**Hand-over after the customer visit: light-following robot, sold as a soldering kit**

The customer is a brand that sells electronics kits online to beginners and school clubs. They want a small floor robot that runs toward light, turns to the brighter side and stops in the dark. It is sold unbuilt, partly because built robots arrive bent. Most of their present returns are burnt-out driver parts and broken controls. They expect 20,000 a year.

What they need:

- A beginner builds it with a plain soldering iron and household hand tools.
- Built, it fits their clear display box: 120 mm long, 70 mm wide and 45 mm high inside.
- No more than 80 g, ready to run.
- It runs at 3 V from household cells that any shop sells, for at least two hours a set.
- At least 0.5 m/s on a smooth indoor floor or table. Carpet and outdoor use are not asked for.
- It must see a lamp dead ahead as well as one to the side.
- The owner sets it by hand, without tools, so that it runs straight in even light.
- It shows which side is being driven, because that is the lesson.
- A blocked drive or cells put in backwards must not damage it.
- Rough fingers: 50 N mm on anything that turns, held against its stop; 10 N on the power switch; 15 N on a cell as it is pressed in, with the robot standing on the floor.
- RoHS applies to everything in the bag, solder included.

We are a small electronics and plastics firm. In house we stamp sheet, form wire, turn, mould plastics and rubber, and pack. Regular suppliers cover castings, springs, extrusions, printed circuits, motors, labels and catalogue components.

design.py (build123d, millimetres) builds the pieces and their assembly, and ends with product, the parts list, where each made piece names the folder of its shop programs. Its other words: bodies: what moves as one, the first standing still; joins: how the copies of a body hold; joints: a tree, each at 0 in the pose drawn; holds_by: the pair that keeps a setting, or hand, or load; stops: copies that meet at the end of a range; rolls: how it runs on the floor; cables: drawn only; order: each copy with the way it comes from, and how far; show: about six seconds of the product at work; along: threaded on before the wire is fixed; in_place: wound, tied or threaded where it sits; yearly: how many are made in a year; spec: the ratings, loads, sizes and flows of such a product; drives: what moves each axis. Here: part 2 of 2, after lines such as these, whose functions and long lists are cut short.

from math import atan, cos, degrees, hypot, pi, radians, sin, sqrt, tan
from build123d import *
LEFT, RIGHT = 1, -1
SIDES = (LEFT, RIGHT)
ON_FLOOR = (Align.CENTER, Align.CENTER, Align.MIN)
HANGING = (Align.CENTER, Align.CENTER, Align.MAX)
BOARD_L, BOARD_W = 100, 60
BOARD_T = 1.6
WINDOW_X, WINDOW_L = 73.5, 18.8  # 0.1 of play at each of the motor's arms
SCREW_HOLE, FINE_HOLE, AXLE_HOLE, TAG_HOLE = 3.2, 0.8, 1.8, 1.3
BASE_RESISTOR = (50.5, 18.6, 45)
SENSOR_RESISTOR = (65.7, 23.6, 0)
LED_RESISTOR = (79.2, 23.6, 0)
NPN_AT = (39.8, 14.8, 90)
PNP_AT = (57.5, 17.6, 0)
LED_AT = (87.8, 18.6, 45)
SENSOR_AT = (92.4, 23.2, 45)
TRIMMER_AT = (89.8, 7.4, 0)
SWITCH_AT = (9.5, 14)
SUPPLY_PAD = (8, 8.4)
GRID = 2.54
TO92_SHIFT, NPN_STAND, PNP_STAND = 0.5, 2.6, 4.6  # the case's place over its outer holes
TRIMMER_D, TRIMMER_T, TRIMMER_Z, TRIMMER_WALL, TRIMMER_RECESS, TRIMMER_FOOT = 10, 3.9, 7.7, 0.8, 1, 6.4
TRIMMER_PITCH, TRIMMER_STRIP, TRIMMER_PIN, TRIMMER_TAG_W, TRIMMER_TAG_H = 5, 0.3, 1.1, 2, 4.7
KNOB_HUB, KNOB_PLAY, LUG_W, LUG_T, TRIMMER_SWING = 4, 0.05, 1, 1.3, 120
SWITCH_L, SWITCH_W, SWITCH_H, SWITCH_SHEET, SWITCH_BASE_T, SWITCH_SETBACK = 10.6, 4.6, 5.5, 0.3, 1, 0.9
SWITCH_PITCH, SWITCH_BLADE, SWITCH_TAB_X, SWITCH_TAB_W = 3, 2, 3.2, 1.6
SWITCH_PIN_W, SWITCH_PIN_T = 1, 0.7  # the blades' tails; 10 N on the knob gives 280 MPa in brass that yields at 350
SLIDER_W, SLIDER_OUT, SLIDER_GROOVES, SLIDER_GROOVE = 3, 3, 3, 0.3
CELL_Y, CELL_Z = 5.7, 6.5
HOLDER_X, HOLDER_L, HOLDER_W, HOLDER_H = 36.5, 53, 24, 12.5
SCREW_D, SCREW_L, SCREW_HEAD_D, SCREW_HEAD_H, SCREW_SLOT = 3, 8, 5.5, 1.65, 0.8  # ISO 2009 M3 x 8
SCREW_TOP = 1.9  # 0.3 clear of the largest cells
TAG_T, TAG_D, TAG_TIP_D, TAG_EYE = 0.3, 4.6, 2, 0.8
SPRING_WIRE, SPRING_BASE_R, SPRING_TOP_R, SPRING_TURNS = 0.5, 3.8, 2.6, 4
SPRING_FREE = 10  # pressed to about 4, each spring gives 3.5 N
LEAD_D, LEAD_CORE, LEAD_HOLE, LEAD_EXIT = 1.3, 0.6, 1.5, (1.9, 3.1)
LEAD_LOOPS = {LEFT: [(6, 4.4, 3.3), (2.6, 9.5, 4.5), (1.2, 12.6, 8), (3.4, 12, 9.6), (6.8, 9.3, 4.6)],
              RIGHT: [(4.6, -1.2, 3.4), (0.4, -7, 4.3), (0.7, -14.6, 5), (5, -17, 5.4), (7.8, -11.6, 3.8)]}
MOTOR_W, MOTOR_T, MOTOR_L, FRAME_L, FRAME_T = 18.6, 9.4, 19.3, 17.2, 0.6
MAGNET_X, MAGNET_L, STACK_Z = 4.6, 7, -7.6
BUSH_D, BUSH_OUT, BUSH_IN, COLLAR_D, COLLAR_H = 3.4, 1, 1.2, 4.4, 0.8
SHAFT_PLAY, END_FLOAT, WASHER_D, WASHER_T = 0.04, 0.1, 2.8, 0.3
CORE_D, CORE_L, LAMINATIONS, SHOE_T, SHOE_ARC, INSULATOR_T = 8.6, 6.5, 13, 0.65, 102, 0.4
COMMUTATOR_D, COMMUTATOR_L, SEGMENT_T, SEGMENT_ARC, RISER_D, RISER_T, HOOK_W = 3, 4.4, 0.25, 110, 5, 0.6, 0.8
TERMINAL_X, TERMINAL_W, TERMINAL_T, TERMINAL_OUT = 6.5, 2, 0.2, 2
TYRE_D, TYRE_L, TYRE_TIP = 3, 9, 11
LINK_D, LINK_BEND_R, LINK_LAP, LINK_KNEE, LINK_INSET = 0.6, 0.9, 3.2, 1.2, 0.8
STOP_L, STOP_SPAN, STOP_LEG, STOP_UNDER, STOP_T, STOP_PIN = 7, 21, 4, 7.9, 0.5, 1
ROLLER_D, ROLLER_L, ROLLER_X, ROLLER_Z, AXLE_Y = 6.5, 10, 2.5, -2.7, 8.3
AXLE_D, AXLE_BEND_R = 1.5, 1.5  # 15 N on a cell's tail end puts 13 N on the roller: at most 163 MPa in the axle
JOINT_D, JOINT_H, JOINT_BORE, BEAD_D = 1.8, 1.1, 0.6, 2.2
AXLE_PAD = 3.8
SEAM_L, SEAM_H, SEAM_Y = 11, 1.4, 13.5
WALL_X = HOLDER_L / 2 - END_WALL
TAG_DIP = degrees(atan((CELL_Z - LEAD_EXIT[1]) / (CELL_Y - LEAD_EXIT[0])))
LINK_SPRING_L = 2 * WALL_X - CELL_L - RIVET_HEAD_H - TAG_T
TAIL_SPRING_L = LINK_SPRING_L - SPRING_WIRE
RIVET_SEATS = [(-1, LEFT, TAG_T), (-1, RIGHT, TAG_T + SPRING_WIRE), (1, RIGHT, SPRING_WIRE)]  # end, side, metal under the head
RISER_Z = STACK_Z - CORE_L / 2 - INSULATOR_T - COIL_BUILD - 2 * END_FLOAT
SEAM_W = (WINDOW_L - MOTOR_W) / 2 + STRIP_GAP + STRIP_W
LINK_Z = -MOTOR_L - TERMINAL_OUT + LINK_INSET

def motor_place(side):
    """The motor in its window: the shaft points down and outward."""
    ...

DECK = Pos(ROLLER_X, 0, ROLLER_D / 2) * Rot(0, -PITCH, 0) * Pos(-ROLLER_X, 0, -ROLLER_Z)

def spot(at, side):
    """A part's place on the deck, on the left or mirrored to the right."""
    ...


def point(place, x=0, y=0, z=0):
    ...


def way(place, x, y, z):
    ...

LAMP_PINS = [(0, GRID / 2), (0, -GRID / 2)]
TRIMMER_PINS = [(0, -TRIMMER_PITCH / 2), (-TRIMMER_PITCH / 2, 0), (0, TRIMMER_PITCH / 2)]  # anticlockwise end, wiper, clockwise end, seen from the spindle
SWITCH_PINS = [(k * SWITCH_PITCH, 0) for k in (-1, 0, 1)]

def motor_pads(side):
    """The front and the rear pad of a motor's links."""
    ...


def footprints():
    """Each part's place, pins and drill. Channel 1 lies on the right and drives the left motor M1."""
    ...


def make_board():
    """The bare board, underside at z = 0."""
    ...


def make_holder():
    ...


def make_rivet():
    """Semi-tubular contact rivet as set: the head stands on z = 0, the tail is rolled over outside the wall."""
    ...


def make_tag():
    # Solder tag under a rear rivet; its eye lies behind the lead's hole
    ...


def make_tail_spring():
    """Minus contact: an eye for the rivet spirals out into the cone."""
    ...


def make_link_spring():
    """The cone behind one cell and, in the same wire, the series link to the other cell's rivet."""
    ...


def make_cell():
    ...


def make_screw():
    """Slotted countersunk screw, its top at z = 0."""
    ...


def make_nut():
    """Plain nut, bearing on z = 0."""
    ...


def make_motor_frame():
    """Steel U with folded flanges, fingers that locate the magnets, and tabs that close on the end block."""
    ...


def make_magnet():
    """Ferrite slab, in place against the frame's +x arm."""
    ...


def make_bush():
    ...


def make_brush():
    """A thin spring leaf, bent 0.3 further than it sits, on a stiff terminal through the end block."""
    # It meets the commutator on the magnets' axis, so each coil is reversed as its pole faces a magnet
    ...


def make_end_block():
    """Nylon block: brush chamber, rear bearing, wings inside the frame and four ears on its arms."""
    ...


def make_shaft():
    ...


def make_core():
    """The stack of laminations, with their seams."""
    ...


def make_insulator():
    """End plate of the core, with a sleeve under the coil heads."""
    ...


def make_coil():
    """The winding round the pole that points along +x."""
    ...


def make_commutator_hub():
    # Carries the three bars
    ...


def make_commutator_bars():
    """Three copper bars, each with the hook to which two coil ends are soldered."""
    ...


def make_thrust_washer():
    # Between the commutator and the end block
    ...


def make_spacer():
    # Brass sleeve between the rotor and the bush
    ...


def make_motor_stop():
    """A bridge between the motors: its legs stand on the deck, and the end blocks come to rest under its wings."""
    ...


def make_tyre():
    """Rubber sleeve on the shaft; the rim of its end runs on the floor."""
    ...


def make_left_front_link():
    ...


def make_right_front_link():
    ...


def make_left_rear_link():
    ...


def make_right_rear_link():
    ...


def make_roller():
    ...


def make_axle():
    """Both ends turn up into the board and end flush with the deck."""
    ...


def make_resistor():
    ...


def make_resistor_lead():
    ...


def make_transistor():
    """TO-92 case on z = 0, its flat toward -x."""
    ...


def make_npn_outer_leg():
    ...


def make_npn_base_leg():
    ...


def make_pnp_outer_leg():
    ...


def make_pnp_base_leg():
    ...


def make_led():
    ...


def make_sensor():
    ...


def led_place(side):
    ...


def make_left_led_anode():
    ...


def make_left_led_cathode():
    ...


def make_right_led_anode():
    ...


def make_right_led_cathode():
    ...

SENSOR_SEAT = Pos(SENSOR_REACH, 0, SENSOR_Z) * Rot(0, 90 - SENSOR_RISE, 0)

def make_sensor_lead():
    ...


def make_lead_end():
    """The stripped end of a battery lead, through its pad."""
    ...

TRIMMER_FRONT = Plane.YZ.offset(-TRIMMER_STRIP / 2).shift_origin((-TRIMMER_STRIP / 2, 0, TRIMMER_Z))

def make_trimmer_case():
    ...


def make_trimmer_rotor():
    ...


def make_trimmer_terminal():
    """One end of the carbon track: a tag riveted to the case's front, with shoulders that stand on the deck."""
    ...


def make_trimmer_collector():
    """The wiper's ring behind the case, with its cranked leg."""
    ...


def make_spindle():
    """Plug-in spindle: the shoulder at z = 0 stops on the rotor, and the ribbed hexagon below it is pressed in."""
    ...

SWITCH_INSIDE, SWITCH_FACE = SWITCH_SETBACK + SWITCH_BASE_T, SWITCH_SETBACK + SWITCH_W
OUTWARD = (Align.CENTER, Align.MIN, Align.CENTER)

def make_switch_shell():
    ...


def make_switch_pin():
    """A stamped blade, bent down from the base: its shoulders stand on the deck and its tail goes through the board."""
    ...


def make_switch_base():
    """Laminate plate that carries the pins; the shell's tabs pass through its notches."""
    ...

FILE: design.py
def make_slider():
    """The knob and its carriage, in the middle of their travel."""
    back, play = SWITCH_INSIDE + SWITCH_SHEET, 0.05
    with BuildPart() as slider:
        with Locations((0, back, SWITCH_H / 2)):
            Box(SLIDER_W, SWITCH_FACE + SLIDER_OUT - back, SLIDER_W, align=OUTWARD)
            chamfer(slider.edges().group_by(Axis.Y)[-1], 0.2)
            Box(SLIDER_W + SWITCH_PITCH + 2 * SWITCH_SHEET, SWITCH_FACE - SWITCH_SHEET - play - back, SWITCH_H - 2 * (SWITCH_SHEET + play), align=OUTWARD)
        with Locations((0, SWITCH_FACE + SLIDER_OUT)), GridLocations(SLIDER_W / (SLIDER_GROOVES + 1), 0, SLIDER_GROOVES, 1):
            Box(SLIDER_GROOVE, SLIDER_GROOVE, SWITCH_H, rotation=(0, 0, 45), align=ON_FLOOR, mode=Mode.SUBTRACT)
    return slider.part


def make_switch_bridge():
    # The contact that the slider carries across two pins
    with BuildPart() as bridge:
        with Locations((0, SWITCH_INSIDE, SWITCH_H / 2)):
            Box(SWITCH_PITCH + SWITCH_BLADE / 2, SWITCH_SHEET, SWITCH_TAB_W, align=OUTWARD)
    return bridge.part


# ---------------------------------------------------------------- solder

def make_solder_joint():
    """The cone round a lead, hanging from its pad at z = 0."""
    with BuildPart() as joint:
        Cone(JOINT_BORE / 2 + 0.1, JOINT_D / 2, JOINT_H, align=HANGING)
        Hole(JOINT_BORE / 2)
    return joint.part


def tag_joint(along_x, along_y):
    """The cone round a flat pin."""
    with BuildPart() as joint:
        Cone(TAG_HOLE / 2, TAG_HOLE / 2 + 0.5, JOINT_H, align=HANGING)
        Box(along_x, along_y, JOINT_H, align=HANGING, mode=Mode.SUBTRACT)
    return joint.part


def make_trimmer_joint():
    return tag_joint(TRIMMER_STRIP, TRIMMER_PIN)


def make_switch_joint():
    return tag_joint(SWITCH_PIN_W, SWITCH_PIN_T)


def make_stop_joint():
    return tag_joint(STOP_T, STOP_PIN)


def make_axle_joint():
    """The mound that beds one end of the axle on its large pad; the axle runs on toward -y."""
    axle_z = ROLLER_Z + BOARD_T
    with BuildPart() as joint:
        Cone(AXLE_PAD / 3, AXLE_PAD / 2, AXLE_D / 2 + 0.3 - axle_z, align=HANGING)
        with Locations((0, -AXLE_Y, axle_z)):
            add(make_axle(), mode=Mode.SUBTRACT)
    return joint.part


def make_motor_seam():
    """The fillet between a motor's arm, at x = 0, and the copper strip beside its window."""
    with BuildPart() as seam:
        with BuildSketch(Plane.XZ):
            Ellipse(SEAM_W, SEAM_H)
            Rectangle(SEAM_W, SEAM_H, align=(Align.MIN, Align.MAX), mode=Mode.INTERSECT)
        extrude(amount=SEAM_L / 2, both=True)
    return seam.part


def make_terminal_bead():
    """The drop that holds a link, on its +x side, to a motor terminal."""
    with BuildPart() as bead:
        with Locations((TERMINAL_T, 0, 0)):
            Sphere(BEAD_D / 2)
        with Locations((0, 0, -MOTOR_L - TERMINAL_OUT - LINK_Z)):
            Box(TERMINAL_T, BEAD_D, BEAD_D, align=ON_FLOOR, mode=Mode.SUBTRACT)
        with Locations(((TERMINAL_T + LINK_D) / 2, 0, 0)):
            Cylinder(LINK_D / 2 + 0.02, 2 * BEAD_D, rotation=(90, 0, 0), mode=Mode.SUBTRACT)
    return bead.part


# ---------------------------------------------------------------- places in the product

HOLDER = DECK * Pos(HOLDER_X, 0)
MOTORS = [DECK * motor_place(side) for side in SIDES]
TRIMMERS = [DECK * spot(TRIMMER_AT, side) for side in SIDES]
SWITCH = DECK * Pos(*SWITCH_AT)
SLIDER = SWITCH * Pos(-SWITCH_PITCH / 2, 0)  # off
AXLE = DECK * Pos(ROLLER_X, 0, ROLLER_Z)
ENDS = [Rot(0, 0, 0), Rot(0, 0, 180)]
POLES = [Rot(0, 0, 120 * k + 30) for k in range(3)]


def on_wall(end, side, lift=0):
    """On a cell's axis at the inner face of the front (1) or rear (-1) wall: z points at the cell, x at the centre line."""
    return HOLDER * Plane((end * (WALL_X - lift), side * CELL_Y, CELL_Z), x_dir=(0, -side, 0), z_dir=(-end, 0, 0)).location


def under_pads(*kinds):
    """The underside's pads of all parts whose reference, without its final digit, is one of the given kinds."""
    return [DECK * Pos(point(place, *pin, -BOARD_T)) for reference, (place, pins, _) in footprints().items() if reference[:-1] in kinds for pin in pins]


PART_PADS, SUPPLY_PADS, LINK_PADS, TRIMMER_PADS, SWITCH_PADS = under_pads("R", "Q", "D"), under_pads("J"), under_pads("M"), under_pads("RV"), under_pads("SW")
ROUND_PADS = SUPPLY_PADS + LINK_PADS + PART_PADS
STOP_PADS = under_pads("ST")
OUTER_LEGS = [Pos(0, s * GRID) * Rot(0, 0, -s * degrees(atan(GRID / 2 / TO92_SHIFT))) for s in SIDES]
BASE_LEG = Pos(GRID, 0) * Rot(0, 0, 180)
SEAMS = [DECK * Pos(WINDOW_X, side * SEAM_Y, -BOARD_T) * turn * Pos(MOTOR_W / 2, 0) for side in SIDES for turn in ENDS]
BEADS = [m * turn * Pos(TERMINAL_X - TERMINAL_T / 2, 0, LINK_Z) for m in MOTORS for turn in ENDS]
BEADS[0] *= ENDS[1]  # the left front link lies on its terminal's inner face


def both(at):
    return [DECK * spot(at, side) for side in SIDES]


if __name__ == "__main__":
    rivet, tag, cell, tyre, spindle = make_rivet(), make_tag(), make_cell(), make_tyre(), make_spindle()
    frame, magnet, bush, block, brush, shaft = make_motor_frame(), make_magnet(), make_bush(), make_end_block(), make_brush(), make_shaft()
    core, insulator, coil, hub, bars, washer, spacer = make_core(), make_insulator(), make_coil(), make_commutator_hub(), make_commutator_bars(), make_thrust_washer(), make_spacer()
    resistor, resistor_lead, transistor = make_resistor(), make_resistor_lead(), make_transistor()
    npn_outer_leg, npn_base_leg, pnp_outer_leg, pnp_base_leg = make_npn_outer_leg(), make_npn_base_leg(), make_pnp_outer_leg(), make_pnp_base_leg()
    led, sensor, sensor_lead, switch_pin, lead_end = make_led(), make_sensor(), make_sensor_lead(), make_switch_pin(), make_lead_end()
    trimmer_case, trimmer_rotor, trimmer_terminal, trimmer_collector = make_trimmer_case(), make_trimmer_rotor(), make_trimmer_terminal(), make_trimmer_collector()
    solder_joint, trimmer_joint, axle_joint, motor_seam, terminal_bead = make_solder_joint(), make_trimmer_joint(), make_axle_joint(), make_motor_seam(), make_terminal_bead()
    switch_joint, stop_joint, stack = make_switch_joint(), make_stop_joint(), Pos(0, 0, STACK_Z)
    assembly = Compound(children=[
        DECK * Pos(0, 0, -BOARD_T) * make_board(),  # Board-1
        HOLDER * make_holder(),  # Holder-1
        HOLDER * Pos(0, 0, SCREW_TOP) * make_screw(),  # Screw-1
        HOLDER * Pos(0, 0, -BOARD_T) * Rot(180, 0, 0) * make_nut(),  # Nut-1
        *[on_wall(-1, side) * Rot(0, 0, side * TAG_DIP) * tag for side in SIDES],  # Solder tag
        on_wall(-1, RIGHT, TAG_T) * make_tail_spring(),  # Tail spring-1
        on_wall(1, LEFT) * make_link_spring(),  # Link spring-1
        *[on_wall(*seat) * rivet for seat in RIVET_SEATS],  # Contact rivet
        on_wall(1, LEFT, LINK_SPRING_L) * cell,  # Cell-1
        on_wall(-1, RIGHT, TAG_T + TAIL_SPRING_L) * cell,  # Cell-2
        *[m * frame for m in MOTORS],  # Motor frame
        *[m * turn * magnet for m in MOTORS for turn in ENDS],  # Magnet
        *[m * bush for m in MOTORS],  # Motor bush
        *[m * block for m in MOTORS],  # End block
        *[m * turn * brush for m in MOTORS for turn in ENDS],  # Brush
        *[m * shaft for m in MOTORS],  # Motor shaft
        *[m * stack * POLES[0] * core for m in MOTORS],  # Rotor core
        *[m * stack * POLES[0] * Rot(flip, 0, 0) * Pos(0, 0, CORE_L / 2) * insulator for m in MOTORS for flip in (0, 180)],  # Core insulator
        *[m * stack * pole * coil for m in MOTORS for pole in POLES],  # Coil
        *[m * Pos(0, 0, RISER_Z) * hub for m in MOTORS],  # Commutator hub
        *[m * Pos(0, 0, RISER_Z) * POLES[0] * bars for m in MOTORS],  # Commutator bars
        *[m * Pos(0, 0, RISER_Z - RISER_T - COMMUTATOR_L) * washer for m in MOTORS],  # Thrust washer
        *[m * Pos(0, 0, -BUSH_IN - END_FLOAT) * spacer for m in MOTORS],  # Rotor spacer
        *[m * Pos(0, 0, TYRE_TIP - TYRE_L) * tyre for m in MOTORS],  # Tyre
        DECK * Pos(*motor_pads(LEFT)[0]) * make_left_front_link(),  # Left front link-1
        DECK * Pos(*motor_pads(LEFT)[1]) * make_left_rear_link(),  # Left rear link-1
        DECK * Pos(*motor_pads(RIGHT)[0]) * make_right_front_link(),  # Right front link-1
        DECK * Pos(*motor_pads(RIGHT)[1]) * make_right_rear_link(),  # Right rear link-1
        AXLE * Rot(90, 0, 0) * make_roller(),  # Roller-1
        AXLE * make_axle(),  # Axle-1
        DECK * Pos(WINDOW_X, 0) * make_motor_stop(),  # Motor stop-1
        *[p * resistor for p in both(SENSOR_RESISTOR) + both(BASE_RESISTOR)],  # Resistor 100R
        *[p * turn * resistor_lead for p in both(SENSOR_RESISTOR) + both(BASE_RESISTOR) for turn in ENDS],  # Resistor 100R lead
        *[p * resistor for p in both(LED_RESISTOR)],  # Resistor 220R
        *[p * turn * resistor_lead for p in both(LED_RESISTOR) for turn in ENDS],  # Resistor 220R lead
        *[p * Pos(TO92_SHIFT, 0, NPN_STAND) * transistor for p in both(NPN_AT)],  # NPN transistor
        *[p * leg * npn_outer_leg for p in both(NPN_AT) for leg in OUTER_LEGS],  # NPN outer leg
        *[p * BASE_LEG * npn_base_leg for p in both(NPN_AT)],  # NPN base leg
        *[p * Pos(TO92_SHIFT, 0, PNP_STAND) * transistor for p in both(PNP_AT)],  # PNP transistor
        *[p * leg * pnp_outer_leg for p in both(PNP_AT) for leg in OUTER_LEGS],  # PNP outer leg
        *[p * BASE_LEG * pnp_base_leg for p in both(PNP_AT)],  # PNP base leg
        *[DECK * led_place(side) * led for side in SIDES],  # LED
        DECK * spot(LED_AT, LEFT) * make_left_led_anode(),  # Left LED anode-1
        DECK * spot(LED_AT, LEFT) * make_left_led_cathode(),  # Left LED cathode-1
        DECK * spot(LED_AT, RIGHT) * make_right_led_anode(),  # Right LED anode-1
        DECK * spot(LED_AT, RIGHT) * make_right_led_cathode(),  # Right LED cathode-1
        *[p * SENSOR_SEAT * sensor for p in both(SENSOR_AT)],  # Light sensor
        *[p * Pos(*pin) * sensor_lead for p in both(SENSOR_AT) for pin in LAMP_PINS],  # Sensor lead
        *[DECK * Pos(SUPPLY_PAD[0], side * SUPPLY_PAD[1]) * lead_end for side in SIDES],  # Lead end
        *[t * trimmer_case for t in TRIMMERS],  # Trimmer case
        *[t * Pos(*pin) * trimmer_terminal for t in TRIMMERS for pin in TRIMMER_PINS[::2]],  # Trimmer terminal
        *[t * trimmer_collector for t in TRIMMERS],  # Trimmer collector
        *[t * trimmer_rotor for t in TRIMMERS],  # Trimmer rotor
        *[t * TRIMMER_FRONT.location * spindle for t in TRIMMERS],  # Spindle
        SWITCH * make_switch_shell(),  # Switch shell-1
        SWITCH * make_switch_base(),  # Switch base-1
        *[SWITCH * Pos(*pin) * switch_pin for pin in SWITCH_PINS],  # Switch pin
        SLIDER * make_slider(),  # Switch slider-1
        SLIDER * make_switch_bridge(),  # Switch bridge-1
        *[p * solder_joint for p in ROUND_PADS],  # Solder joint
        *[p * trimmer_joint for p in TRIMMER_PADS],  # Trimmer joint
        *[p * switch_joint for p in SWITCH_PADS],  # Switch joint
        *[p * stop_joint for p in STOP_PADS],  # Stop joint
        *[DECK * Pos(ROLLER_X, 0, -BOARD_T) * turn * Pos(0, AXLE_Y) * axle_joint for turn in ENDS],  # Axle joint
        *[p * motor_seam for p in SEAMS],  # Motor seam
        *[p * terminal_bead for p in BEADS],  # Terminal bead
    ])

# ---------------------------------------------------------------- the product

MOTOR = "open-frame DC motor 3 V 0.25 W, 19 x 9.4 x 19, shaft 1.5"
TRIMMER = "trimmer potentiometer 10k, 10 mm upright, 0.15 W"
SLIDE_SWITCH = "slide switch SPDT right-angle 30 V 1 A"
CELL_HOLDER = f"cell holder 2 x AAA with 26 AWG leads and conical springs, wire {SPRING_WIRE}, free length {SPRING_FREE}"
RED_LED = "red LED 3 mm 2 V 20 mA"
SENSOR = "phototransistor SFH309P 3 mm, flat top, half angle 75 degrees"  # a lamp dead ahead is 52 degrees off each axis, so both see it
TRANSISTORS = {"NPN": "transistor BC547 TO-92", "PNP": "transistor BC327 TO-92, 800 mA"}  # the PNP bears a stalled motor
TIN, BLACK, WHITE = "tin", "#1b1b1d plastic", "#efefed plastic"


def bought(name, material, finish, grams, **more):
    return {"bought": name, "material": material, "finish": finish, "grams": grams, **more}


def wire_part(folder):
    return {"folder": folder, "material": "copper", "finish": TIN}


def copies(k, **counts):
    """The copies that belong to the left (1) or right (2) unit."""
    return [f"{name.replace('_', ' ')}-{(k - 1) * n + i + 1}" for name, n in counts.items() for i in range(n)]


def stator(k):
    return copies(k, Motor_frame=1, Magnet=2, Motor_bush=1, End_block=1, Brush=2)


def rotor(k):
    return copies(k, Motor_shaft=1, Rotor_core=1, Core_insulator=2, Coil=3, Commutator_hub=1, Commutator_bars=1, Thrust_washer=1, Rotor_spacer=1)


def battery_lead(side, finish):
    """From its tag through the rear wall, in a loop to its pad."""
    y, z = side * LEAD_EXIT[0], LEAD_EXIT[1]
    run = [Vector(p) for p in ((HOLDER_X - WALL_X + TAG_T, y, z), (HOLDER_X - HOLDER_L / 2, y, z), *LEAD_LOOPS[side], (SUPPLY_PAD[0], side * SUPPLY_PAD[1], 0))]
    bends = [((b - a).normalized() + (c - b).normalized()).normalized() for a, b, c in zip(run[1:], run[2:], run[3:])]
    ways = [(-1, 0, 0), (-1, 0, 0), *bends, (0, 0, -1)]
    return {"d": LEAD_D, "finish": finish, "through": [["chassis", point(DECK, *at), way(DECK, *along)] for at, along in zip(run, ways)]}


NAMES = {1: "left", 2: "right"}
UP, DOWN, AHEAD = way(DECK, 0, 0, 1), way(DECK, 0, 0, -1), way(DECK, 1, 0, 0)
LINKS = {"Left front link-1": "Brush-1", "Left rear link-1": "Brush-2", "Right rear link-1": "Brush-3", "Right front link-1": "Brush-4"}
# Each leaded part: its case, then what is soldered into the board
LEADED = [*[copies(k, Resistor_100R=1, Resistor_100R_lead=2) for k in (1, 2, 3, 4)], *[copies(k, Resistor_220R=1, Resistor_220R_lead=2) for k in NAMES],
          *[copies(k, NPN_transistor=1, NPN_outer_leg=2, NPN_base_leg=1) for k in NAMES], *[copies(k, PNP_transistor=1, PNP_outer_leg=2, PNP_base_leg=1) for k in NAMES]]
LAMPS = [*[copies(k, Light_sensor=1, Sensor_lead=2) for k in NAMES], *[[f"LED-{k}", f"{name.title()} LED anode-1", f"{name.title()} LED cathode-1"] for k, name in NAMES.items()]]
TRIMMER_LEGS = {k: copies(k, Trimmer_terminal=2, Trimmer_collector=1) for k in NAMES}
SWITCH_LEGS, LEAD_ENDS, AXLE_JOINTS = copies(1, Switch_pin=3), copies(1, Lead_end=2), copies(1, Axle_joint=2)
PAD_JOINTS = copies(1, Solder_joint=len(ROUND_PADS), Trimmer_joint=len(TRIMMER_PADS), Switch_joint=len(SWITCH_PADS), Stop_joint=len(STOP_PADS))
SUPPLY_JOINTS, LINK_JOINTS, PART_JOINTS = PAD_JOINTS[:len(SUPPLY_PADS)], PAD_JOINTS[len(SUPPLY_PADS):len(SUPPLY_PADS + LINK_PADS)], PAD_JOINTS[len(SUPPLY_PADS + LINK_PADS):]

product = {
    "name": "Running Microbug, a light-following robot on a circuit-board chassis",
    "yearly": 20000,
    "pieces": {
        "Board": {"folder": "board", "material": "FR4", "finish": "#e2c41c plastic"},
        "Spindle": {"folder": "spindle", "material": "PA6-GF30", "finish": "#2a2a2d plastic"},
        "Roller": {"folder": "roller", "material": "HDPE", "finish": "#2c2d30 plastic"},  # slippery, as it skids sideways in turns
        "Tyre": {"folder": "tyre", "material": "rubber NR", "finish": "black rubber"},
        "Left front link": wire_part("left_front_link"),
        "Left rear link": wire_part("left_rear_link"),
        "Right front link": wire_part("right_front_link"),
        "Right rear link": wire_part("right_rear_link"),
        "Axle": {"folder": "axle", "material": "cold-heading steel C10C", "finish": TIN},
        "Motor stop": {"folder": "motor_stop", "material": "brass C260", "finish": "brass"},
        "Screw": bought("slotted countersunk screw ISO 2009 M3x8", "cold-heading steel C10C", "zinc steel", 0.5,
                        threads=[{"male": True, "d": SCREW_D, "pitch": 0.5, "from": [0, 0, -SCREW_HEAD_H], "to": [0, 0, -SCREW_L]}]),
        "Nut": {"bought": "ISO4032 M3"},  # runs on freely and is drawn up to 0.1 N m: 170 N of clamp, 11 MPa on the holder
        "Cell": {"bought": "CELL AAA", "finish": "aluminium", "grams": 11.5},  # alkaline: a steel can in an insulating foil jacket
        "Holder": bought(CELL_HOLDER, "PP", BLACK, 3.1),
        "Contact rivet": bought(CELL_HOLDER, "brass C260", "nickel", 0.12),
        "Solder tag": bought(CELL_HOLDER, "brass C260", TIN, 0.06),
        "Tail spring": bought(CELL_HOLDER, "spring steel", "nickel", 0.15, flexible=True),
        "Link spring": bought(CELL_HOLDER, "spring steel", "nickel", 0.15, flexible=True),
        "Motor frame": bought(MOTOR, "steel DC01", "zinc steel", 3.4),
        "Magnet": bought(MOTOR, "ferrite", "#38383a plastic", 1.15),
        "Motor bush": bought(MOTOR, "sintered bronze", "bronze", 0.1),
        "End block": bought(MOTOR, "PA6", WHITE, 0.55),
        "Brush": bought(MOTOR, "phosphor bronze", "copper", 0.04),
        "Motor shaft": bought(MOTOR, "stainless steel 420", "steel", 0.4),
        "Rotor core": bought(MOTOR, "electrical steel M400-50A", "#62605c paint", 1.35),  # a stack of varnished sheets, drawn as one piece
        "Core insulator": bought(MOTOR, "PA6", WHITE, 0.02),
        "Coil": bought(MOTOR, "copper", "copper", 0.25),  # enamelled wire, drawn as one lump without its ends
        "Commutator hub": bought(MOTOR, "PA6-GF30", "#d8d2c4 plastic", 0.03),
        "Commutator bars": bought(MOTOR, "copper", "copper", 0.09),
        "Thrust washer": bought(MOTOR, "PA6", WHITE, 0.01),
        "Rotor spacer": bought(MOTOR, "brass C360", "brass", 0.04),
        **{f"Resistor {ohms}R": bought(f"carbon film resistor {ohms} ohm 0.25 W", "ceramic", "#e6b48c paint", 0.1) for ohms in (100, 220)},
        **{f"Resistor {ohms}R lead": bought(f"carbon film resistor {ohms} ohm 0.25 W", "copper", TIN, 0.02) for ohms in (100, 220)},
        **{f"{kind} transistor": bought(name, "epoxy", "#29292c plastic", 0.14) for kind, name in TRANSISTORS.items()},
        **{f"{kind} {leg} leg": bought(name, "copper", TIN, 0.015) for kind, name in TRANSISTORS.items() for leg in ("outer", "base")},
        "LED": bought(RED_LED, "epoxy", "#e01822 plastic", 0.05),
        **{f"{side} LED {pole}": bought(RED_LED, "copper", TIN, 0.04) for side in ("Left", "Right") for pole in ("anode", "cathode")},
        "Light sensor": bought(SENSOR, "epoxy", "clear", 0.05),
        "Sensor lead": bought(SENSOR, "copper", TIN, 0.02),
        "Lead end": bought("hook-up wire 26 AWG, stripped end", "copper", TIN, 0.007),  # no part of its own: the bare end of one of the holder's leads
        "Trimmer case": bought(TRIMMER, "PA6", "#242427 plastic", 0.3),
        "Trimmer terminal": bought(TRIMMER, "brass C260", TIN, 0.03),
        "Trimmer collector": bought(TRIMMER, "brass C260", TIN, 0.11),
        "Trimmer rotor": bought(TRIMMER, "PA6", WHITE, 0.07),
        "Switch shell": bought(SLIDE_SWITCH, "steel DC01", "blackened steel", 0.36),
        "Switch base": bought(SLIDE_SWITCH, "phenolic laminate", "#96602f plastic", 0.08),
        "Switch pin": bought(SLIDE_SWITCH, "brass C260", TIN, 0.07),
        "Switch slider": bought(SLIDE_SWITCH, "acetal (POM)", BLACK, 0.17),
        "Switch bridge": bought(SLIDE_SWITCH, "phosphor bronze", "silver", 0.02),
        **{name: bought(f"solder Sn99.3Cu0.7, {name.lower()}", "solder", TIN, grams) for name, grams in (("Solder joint", 0.01), ("Trimmer joint", 0.02), ("Switch joint", 0.02), ("Stop joint", 0.02), ("Axle joint", 0.1), ("Motor seam", 0.18), ("Terminal bead", 0.03))},
    },
    "bodies": {
        "chassis": ["Board-1"],
        **{f"{name} rotor": [*rotor(k), f"Tyre-{k}"] for k, name in NAMES.items()},
        "roller": ["Roller-1"],
        **{f"{name} spindle": [f"Trimmer rotor-{k}", f"Spindle-{k}"] for k, name in NAMES.items()},
        "slider": ["Switch slider-1", "Switch bridge-1"],
    },
    "joins": [
        *[[lead, "Board-1", "solder"] for _, *leads in LEADED + LAMPS for lead in leads],
        *[[part, "Board-1", "solder"] for part in (*SWITCH_LEGS, *TRIMMER_LEGS[1], *TRIMMER_LEGS[2], *LEAD_ENDS, *LINKS, "Axle-1", "Motor stop-1", "Motor frame-1", "Motor frame-2")],
        *[[link, brush, "solder"] for link, brush in LINKS.items()],
        *[[joint, "Board-1", "solder"] for joint in PAD_JOINTS + AXLE_JOINTS],
        *[[f"Motor seam-{n + 1}", part, "solder"] for n in range(len(SEAMS)) for part in ("Board-1", f"Motor frame-{n // 2 + 1}")],
        *[[f"Terminal bead-{n}", part, "solder"] for n, pair in enumerate(LINKS.items(), 1) for part in pair],
        *[[f"Cell-{k}", "Holder-1", "snap"] for k in NAMES],
        *[[f"Tyre-{k}", f"Motor shaft-{k}", "press"] for k in NAMES],
        *[[f"Spindle-{k}", f"Trimmer rotor-{k}", "press"] for k in NAMES],
    ],
    "joints": [
        *[{"name": f"{name} drive", "type": "hinge", "on": "chassis", "moves": f"{name} rotor", "at": point(m), "axis": way(m, 0, 0, side)}
          for name, m, side in zip(NAMES.values(), MOTORS, SIDES)],
        {"name": "tail roller", "type": "hinge", "on": "chassis", "moves": "roller", "at": point(AXLE), "axis": [0, 1, 0]},
        *[{"name": f"{name} trimmer", "type": "hinge", "on": "chassis", "moves": f"{name} spindle", "at": point(t, 0, 0, TRIMMER_Z), "axis": AHEAD,
           "range": [-TRIMMER_SWING, TRIMMER_SWING], "holds_by": [f"Trimmer rotor-{k}", f"Trimmer case-{k}"]} for (k, name), t in zip(NAMES.items(), TRIMMERS)],
        {"name": "switch", "type": "slide", "on": "chassis", "moves": "slider", "at": point(SLIDER, 0, SWITCH_FACE, SWITCH_H / 2), "axis": AHEAD,
         "range": [0, SWITCH_PITCH], "holds_by": ["Switch bridge-1", "Switch pin-2"]},
    ],
    "stops": [
        *[{"joint": "switch", "at": at, "between": ["Switch slider-1", "Switch shell-1"]} for at in (0, SWITCH_PITCH)],
        *[{"joint": f"{name} trimmer", "at": s * TRIMMER_SWING, "between": [f"Trimmer rotor-{k}", f"Trimmer case-{k}"]} for k, name in NAMES.items() for s in SIDES],
    ],
    # Direct drive. Estimated at 3 mN m an ampere and 12 ohms: 75 mA running at 6000 rpm, 120 mA with the tyre slipping, 240 mA stalled
    # Each tyre bears 0.21 N and pushes with 0.13 N; bearings and roller take about half of that. 0.9 m/s before slip
    # In a turn, what is left of one tyre's push gives 3.6 N mm about the other, 54 away; the roller, 0.22 N at 72 and friction 0.2, skids at 3.2 N mm
    "drives": [{"joint": f"{name} drive", "by": [f"Motor frame-{k}", f"Motor shaft-{k}"], "rated": 0.0002, "peak": 0.0006, "speed": 36000, "brake": False} for k, name in NAMES.items()],
    # The tyres are no wheels on level axles: each runs on the rim of its end, 45 degrees to the floor, and the roller skids in turns
    "rolls": {"along": [1, 0, 0], "wheels": [["left drive", "Tyre-1"], ["right drive", "Tyre-2"], ["tail roller", "Roller-1"]]},
    # Rail VBAT, 3 V, 0.2 A with both channels lit, 0.54 A with both motors stalled: two AAA cells in series by the link spring -> rear left rivet and tag -> red lead -> pad J1.1
    # Rail VCC: VBAT through the slide switch SW1 (1 A), which is the stop and cuts both drives; return by pad J1.2, the black lead and the tail spring
    # Left motor M1, 75 mA: right sensor Q5 and trimmer RV1 -> Q1 (BC547) -> Q2 (BC327) -> left front link; back by the left rear link; LED D1 across it
    # Right motor M2, 75 mA: left sensor Q6 and trimmer RV2 -> Q3 (BC547) -> Q4 (BC327) -> right front link; back by the right rear link; LED D2 across it
    # Both trimmers are wired alike: turned clockwise, each rises in resistance and makes its sensor keener
    # The motors stand back to back, so the front links meet opposite brushes and the shafts turn in opposite senses. No brakes or encoders.
    "cables": [battery_lead(LEFT, "#e0336a plastic"), battery_lead(RIGHT, BLACK)],
    "order": [
        {"put": ["Board-1"]},
        *[{"put": part, "from": UP, "travel": 15} for part in LEADED],
        {"put": ["Motor stop-1"], "from": UP, "travel": 15},
        {"put": ["Switch shell-1", "Switch base-1", *SWITCH_LEGS, "Switch slider-1", "Switch bridge-1"], "from": UP, "travel": 15},
        *[{"put": copies(k, Trimmer_case=1, Trimmer_rotor=1) + TRIMMER_LEGS[k], "from": UP, "travel": 15} for k in NAMES],
        *[{"put": part, "from": UP, "travel": 25} for part in LAMPS],
        {"put": PART_JOINTS, "in_place": "poured"},  # here and below, solder is fed as wire and melted with an iron
        {"put": ["Spindle-1", "Spindle-2"], "from": AHEAD, "travel": 10},  # before the motors, while a finger can back the rotor and spare the legs
        {"put": copies(1, Holder=1, Solder_tag=2, Tail_spring=1, Link_spring=1, Contact_rivet=3), "from": UP, "travel": 20},
        {"put": ["Screw-1"], "from": UP, "travel": 25},
        {"put": ["Nut-1"], "from": DOWN, "travel": 10},
        {"put": LEAD_ENDS, "from": UP, "travel": 5},
        {"put": SUPPLY_JOINTS, "in_place": "poured"},
        {"group": "tail", "steps": [
            {"put": ["Axle-1"]},
            {"put": ["Roller-1"], "along": "Axle-1"},  # slipped on in our shop before the wire's second bend; the two are packed as one
        ]},
        {"put": ["@tail"], "from": DOWN, "travel": 10},  # until the axle's bends meet the rims of their holes, which levels it
        {"put": AXLE_JOINTS, "in_place": "poured"},  # with wet paper round the roller and the bare wire, as HDPE melts at about 130 degrees C
        # The board lies upside down on a table, its LEDs past the edge. Each motor, its polarity mark at the board's sign, slides down the window's edges
        # until its end block rests on a wing of the motor stop, and lies there while its seams are soldered
        {"put": stator(1) + rotor(1), "from": way(MOTORS[0], 0, 0, 1), "travel": 25},
        {"put": stator(2) + rotor(2), "from": way(MOTORS[1], 0, 0, 1), "travel": 25},
        {"put": [f"Motor seam-{n + 1}" for n in range(len(SEAMS))], "from": DOWN, "travel": 25},  # melted on from this side, not put on whole
        *[{"put": [link], "from": UP, "travel": 15} for link in LINKS],
        {"put": LINK_JOINTS, "in_place": "poured"},
        *[{"put": copies(k, Terminal_bead=2), "from": way(m, 0, -1, 0), "travel": 10} for k, m in zip(NAMES, MOTORS)],  # melted on likewise
        *[{"put": [f"Tyre-{k}"], "from": way(m, 0, 0, 1), "travel": 12} for k, m in zip(NAMES, MOTORS)],
        *[{"put": [f"Cell-{k}"], "from": UP, "travel": 20} for k in NAMES],
    ],
    "show": [
        {"move": {"switch": SWITCH_PITCH}, "seconds": 0.5},
        {"move": {"left trimmer": -100, "right trimmer": -100}, "seconds": 1},  # clockwise, to 9 kilohms each
        {"light": True, "seconds": 0.5},  # each LED is lit while its motor runs
        {"move": {"roll": 120}, "seconds": 3.5, "steady": True},
        {"move": {"switch": 0}, "seconds": 0.5},
    ],
    # Loads: a trimmer turned against its stop, a thumb on the switch, and a cell pressed home
    "spec": {"grams": 66, "volts": 3, "size": [None, BOARD_W, None],
             "loads": [*[{"joint": f"{name} trimmer", "newton_metres": 0.05} for name in NAMES.values()], {"joint": "switch", "newtons": 10},
                       {"on": "Cell-1", "newtons": 15, "way": DOWN}]},
}
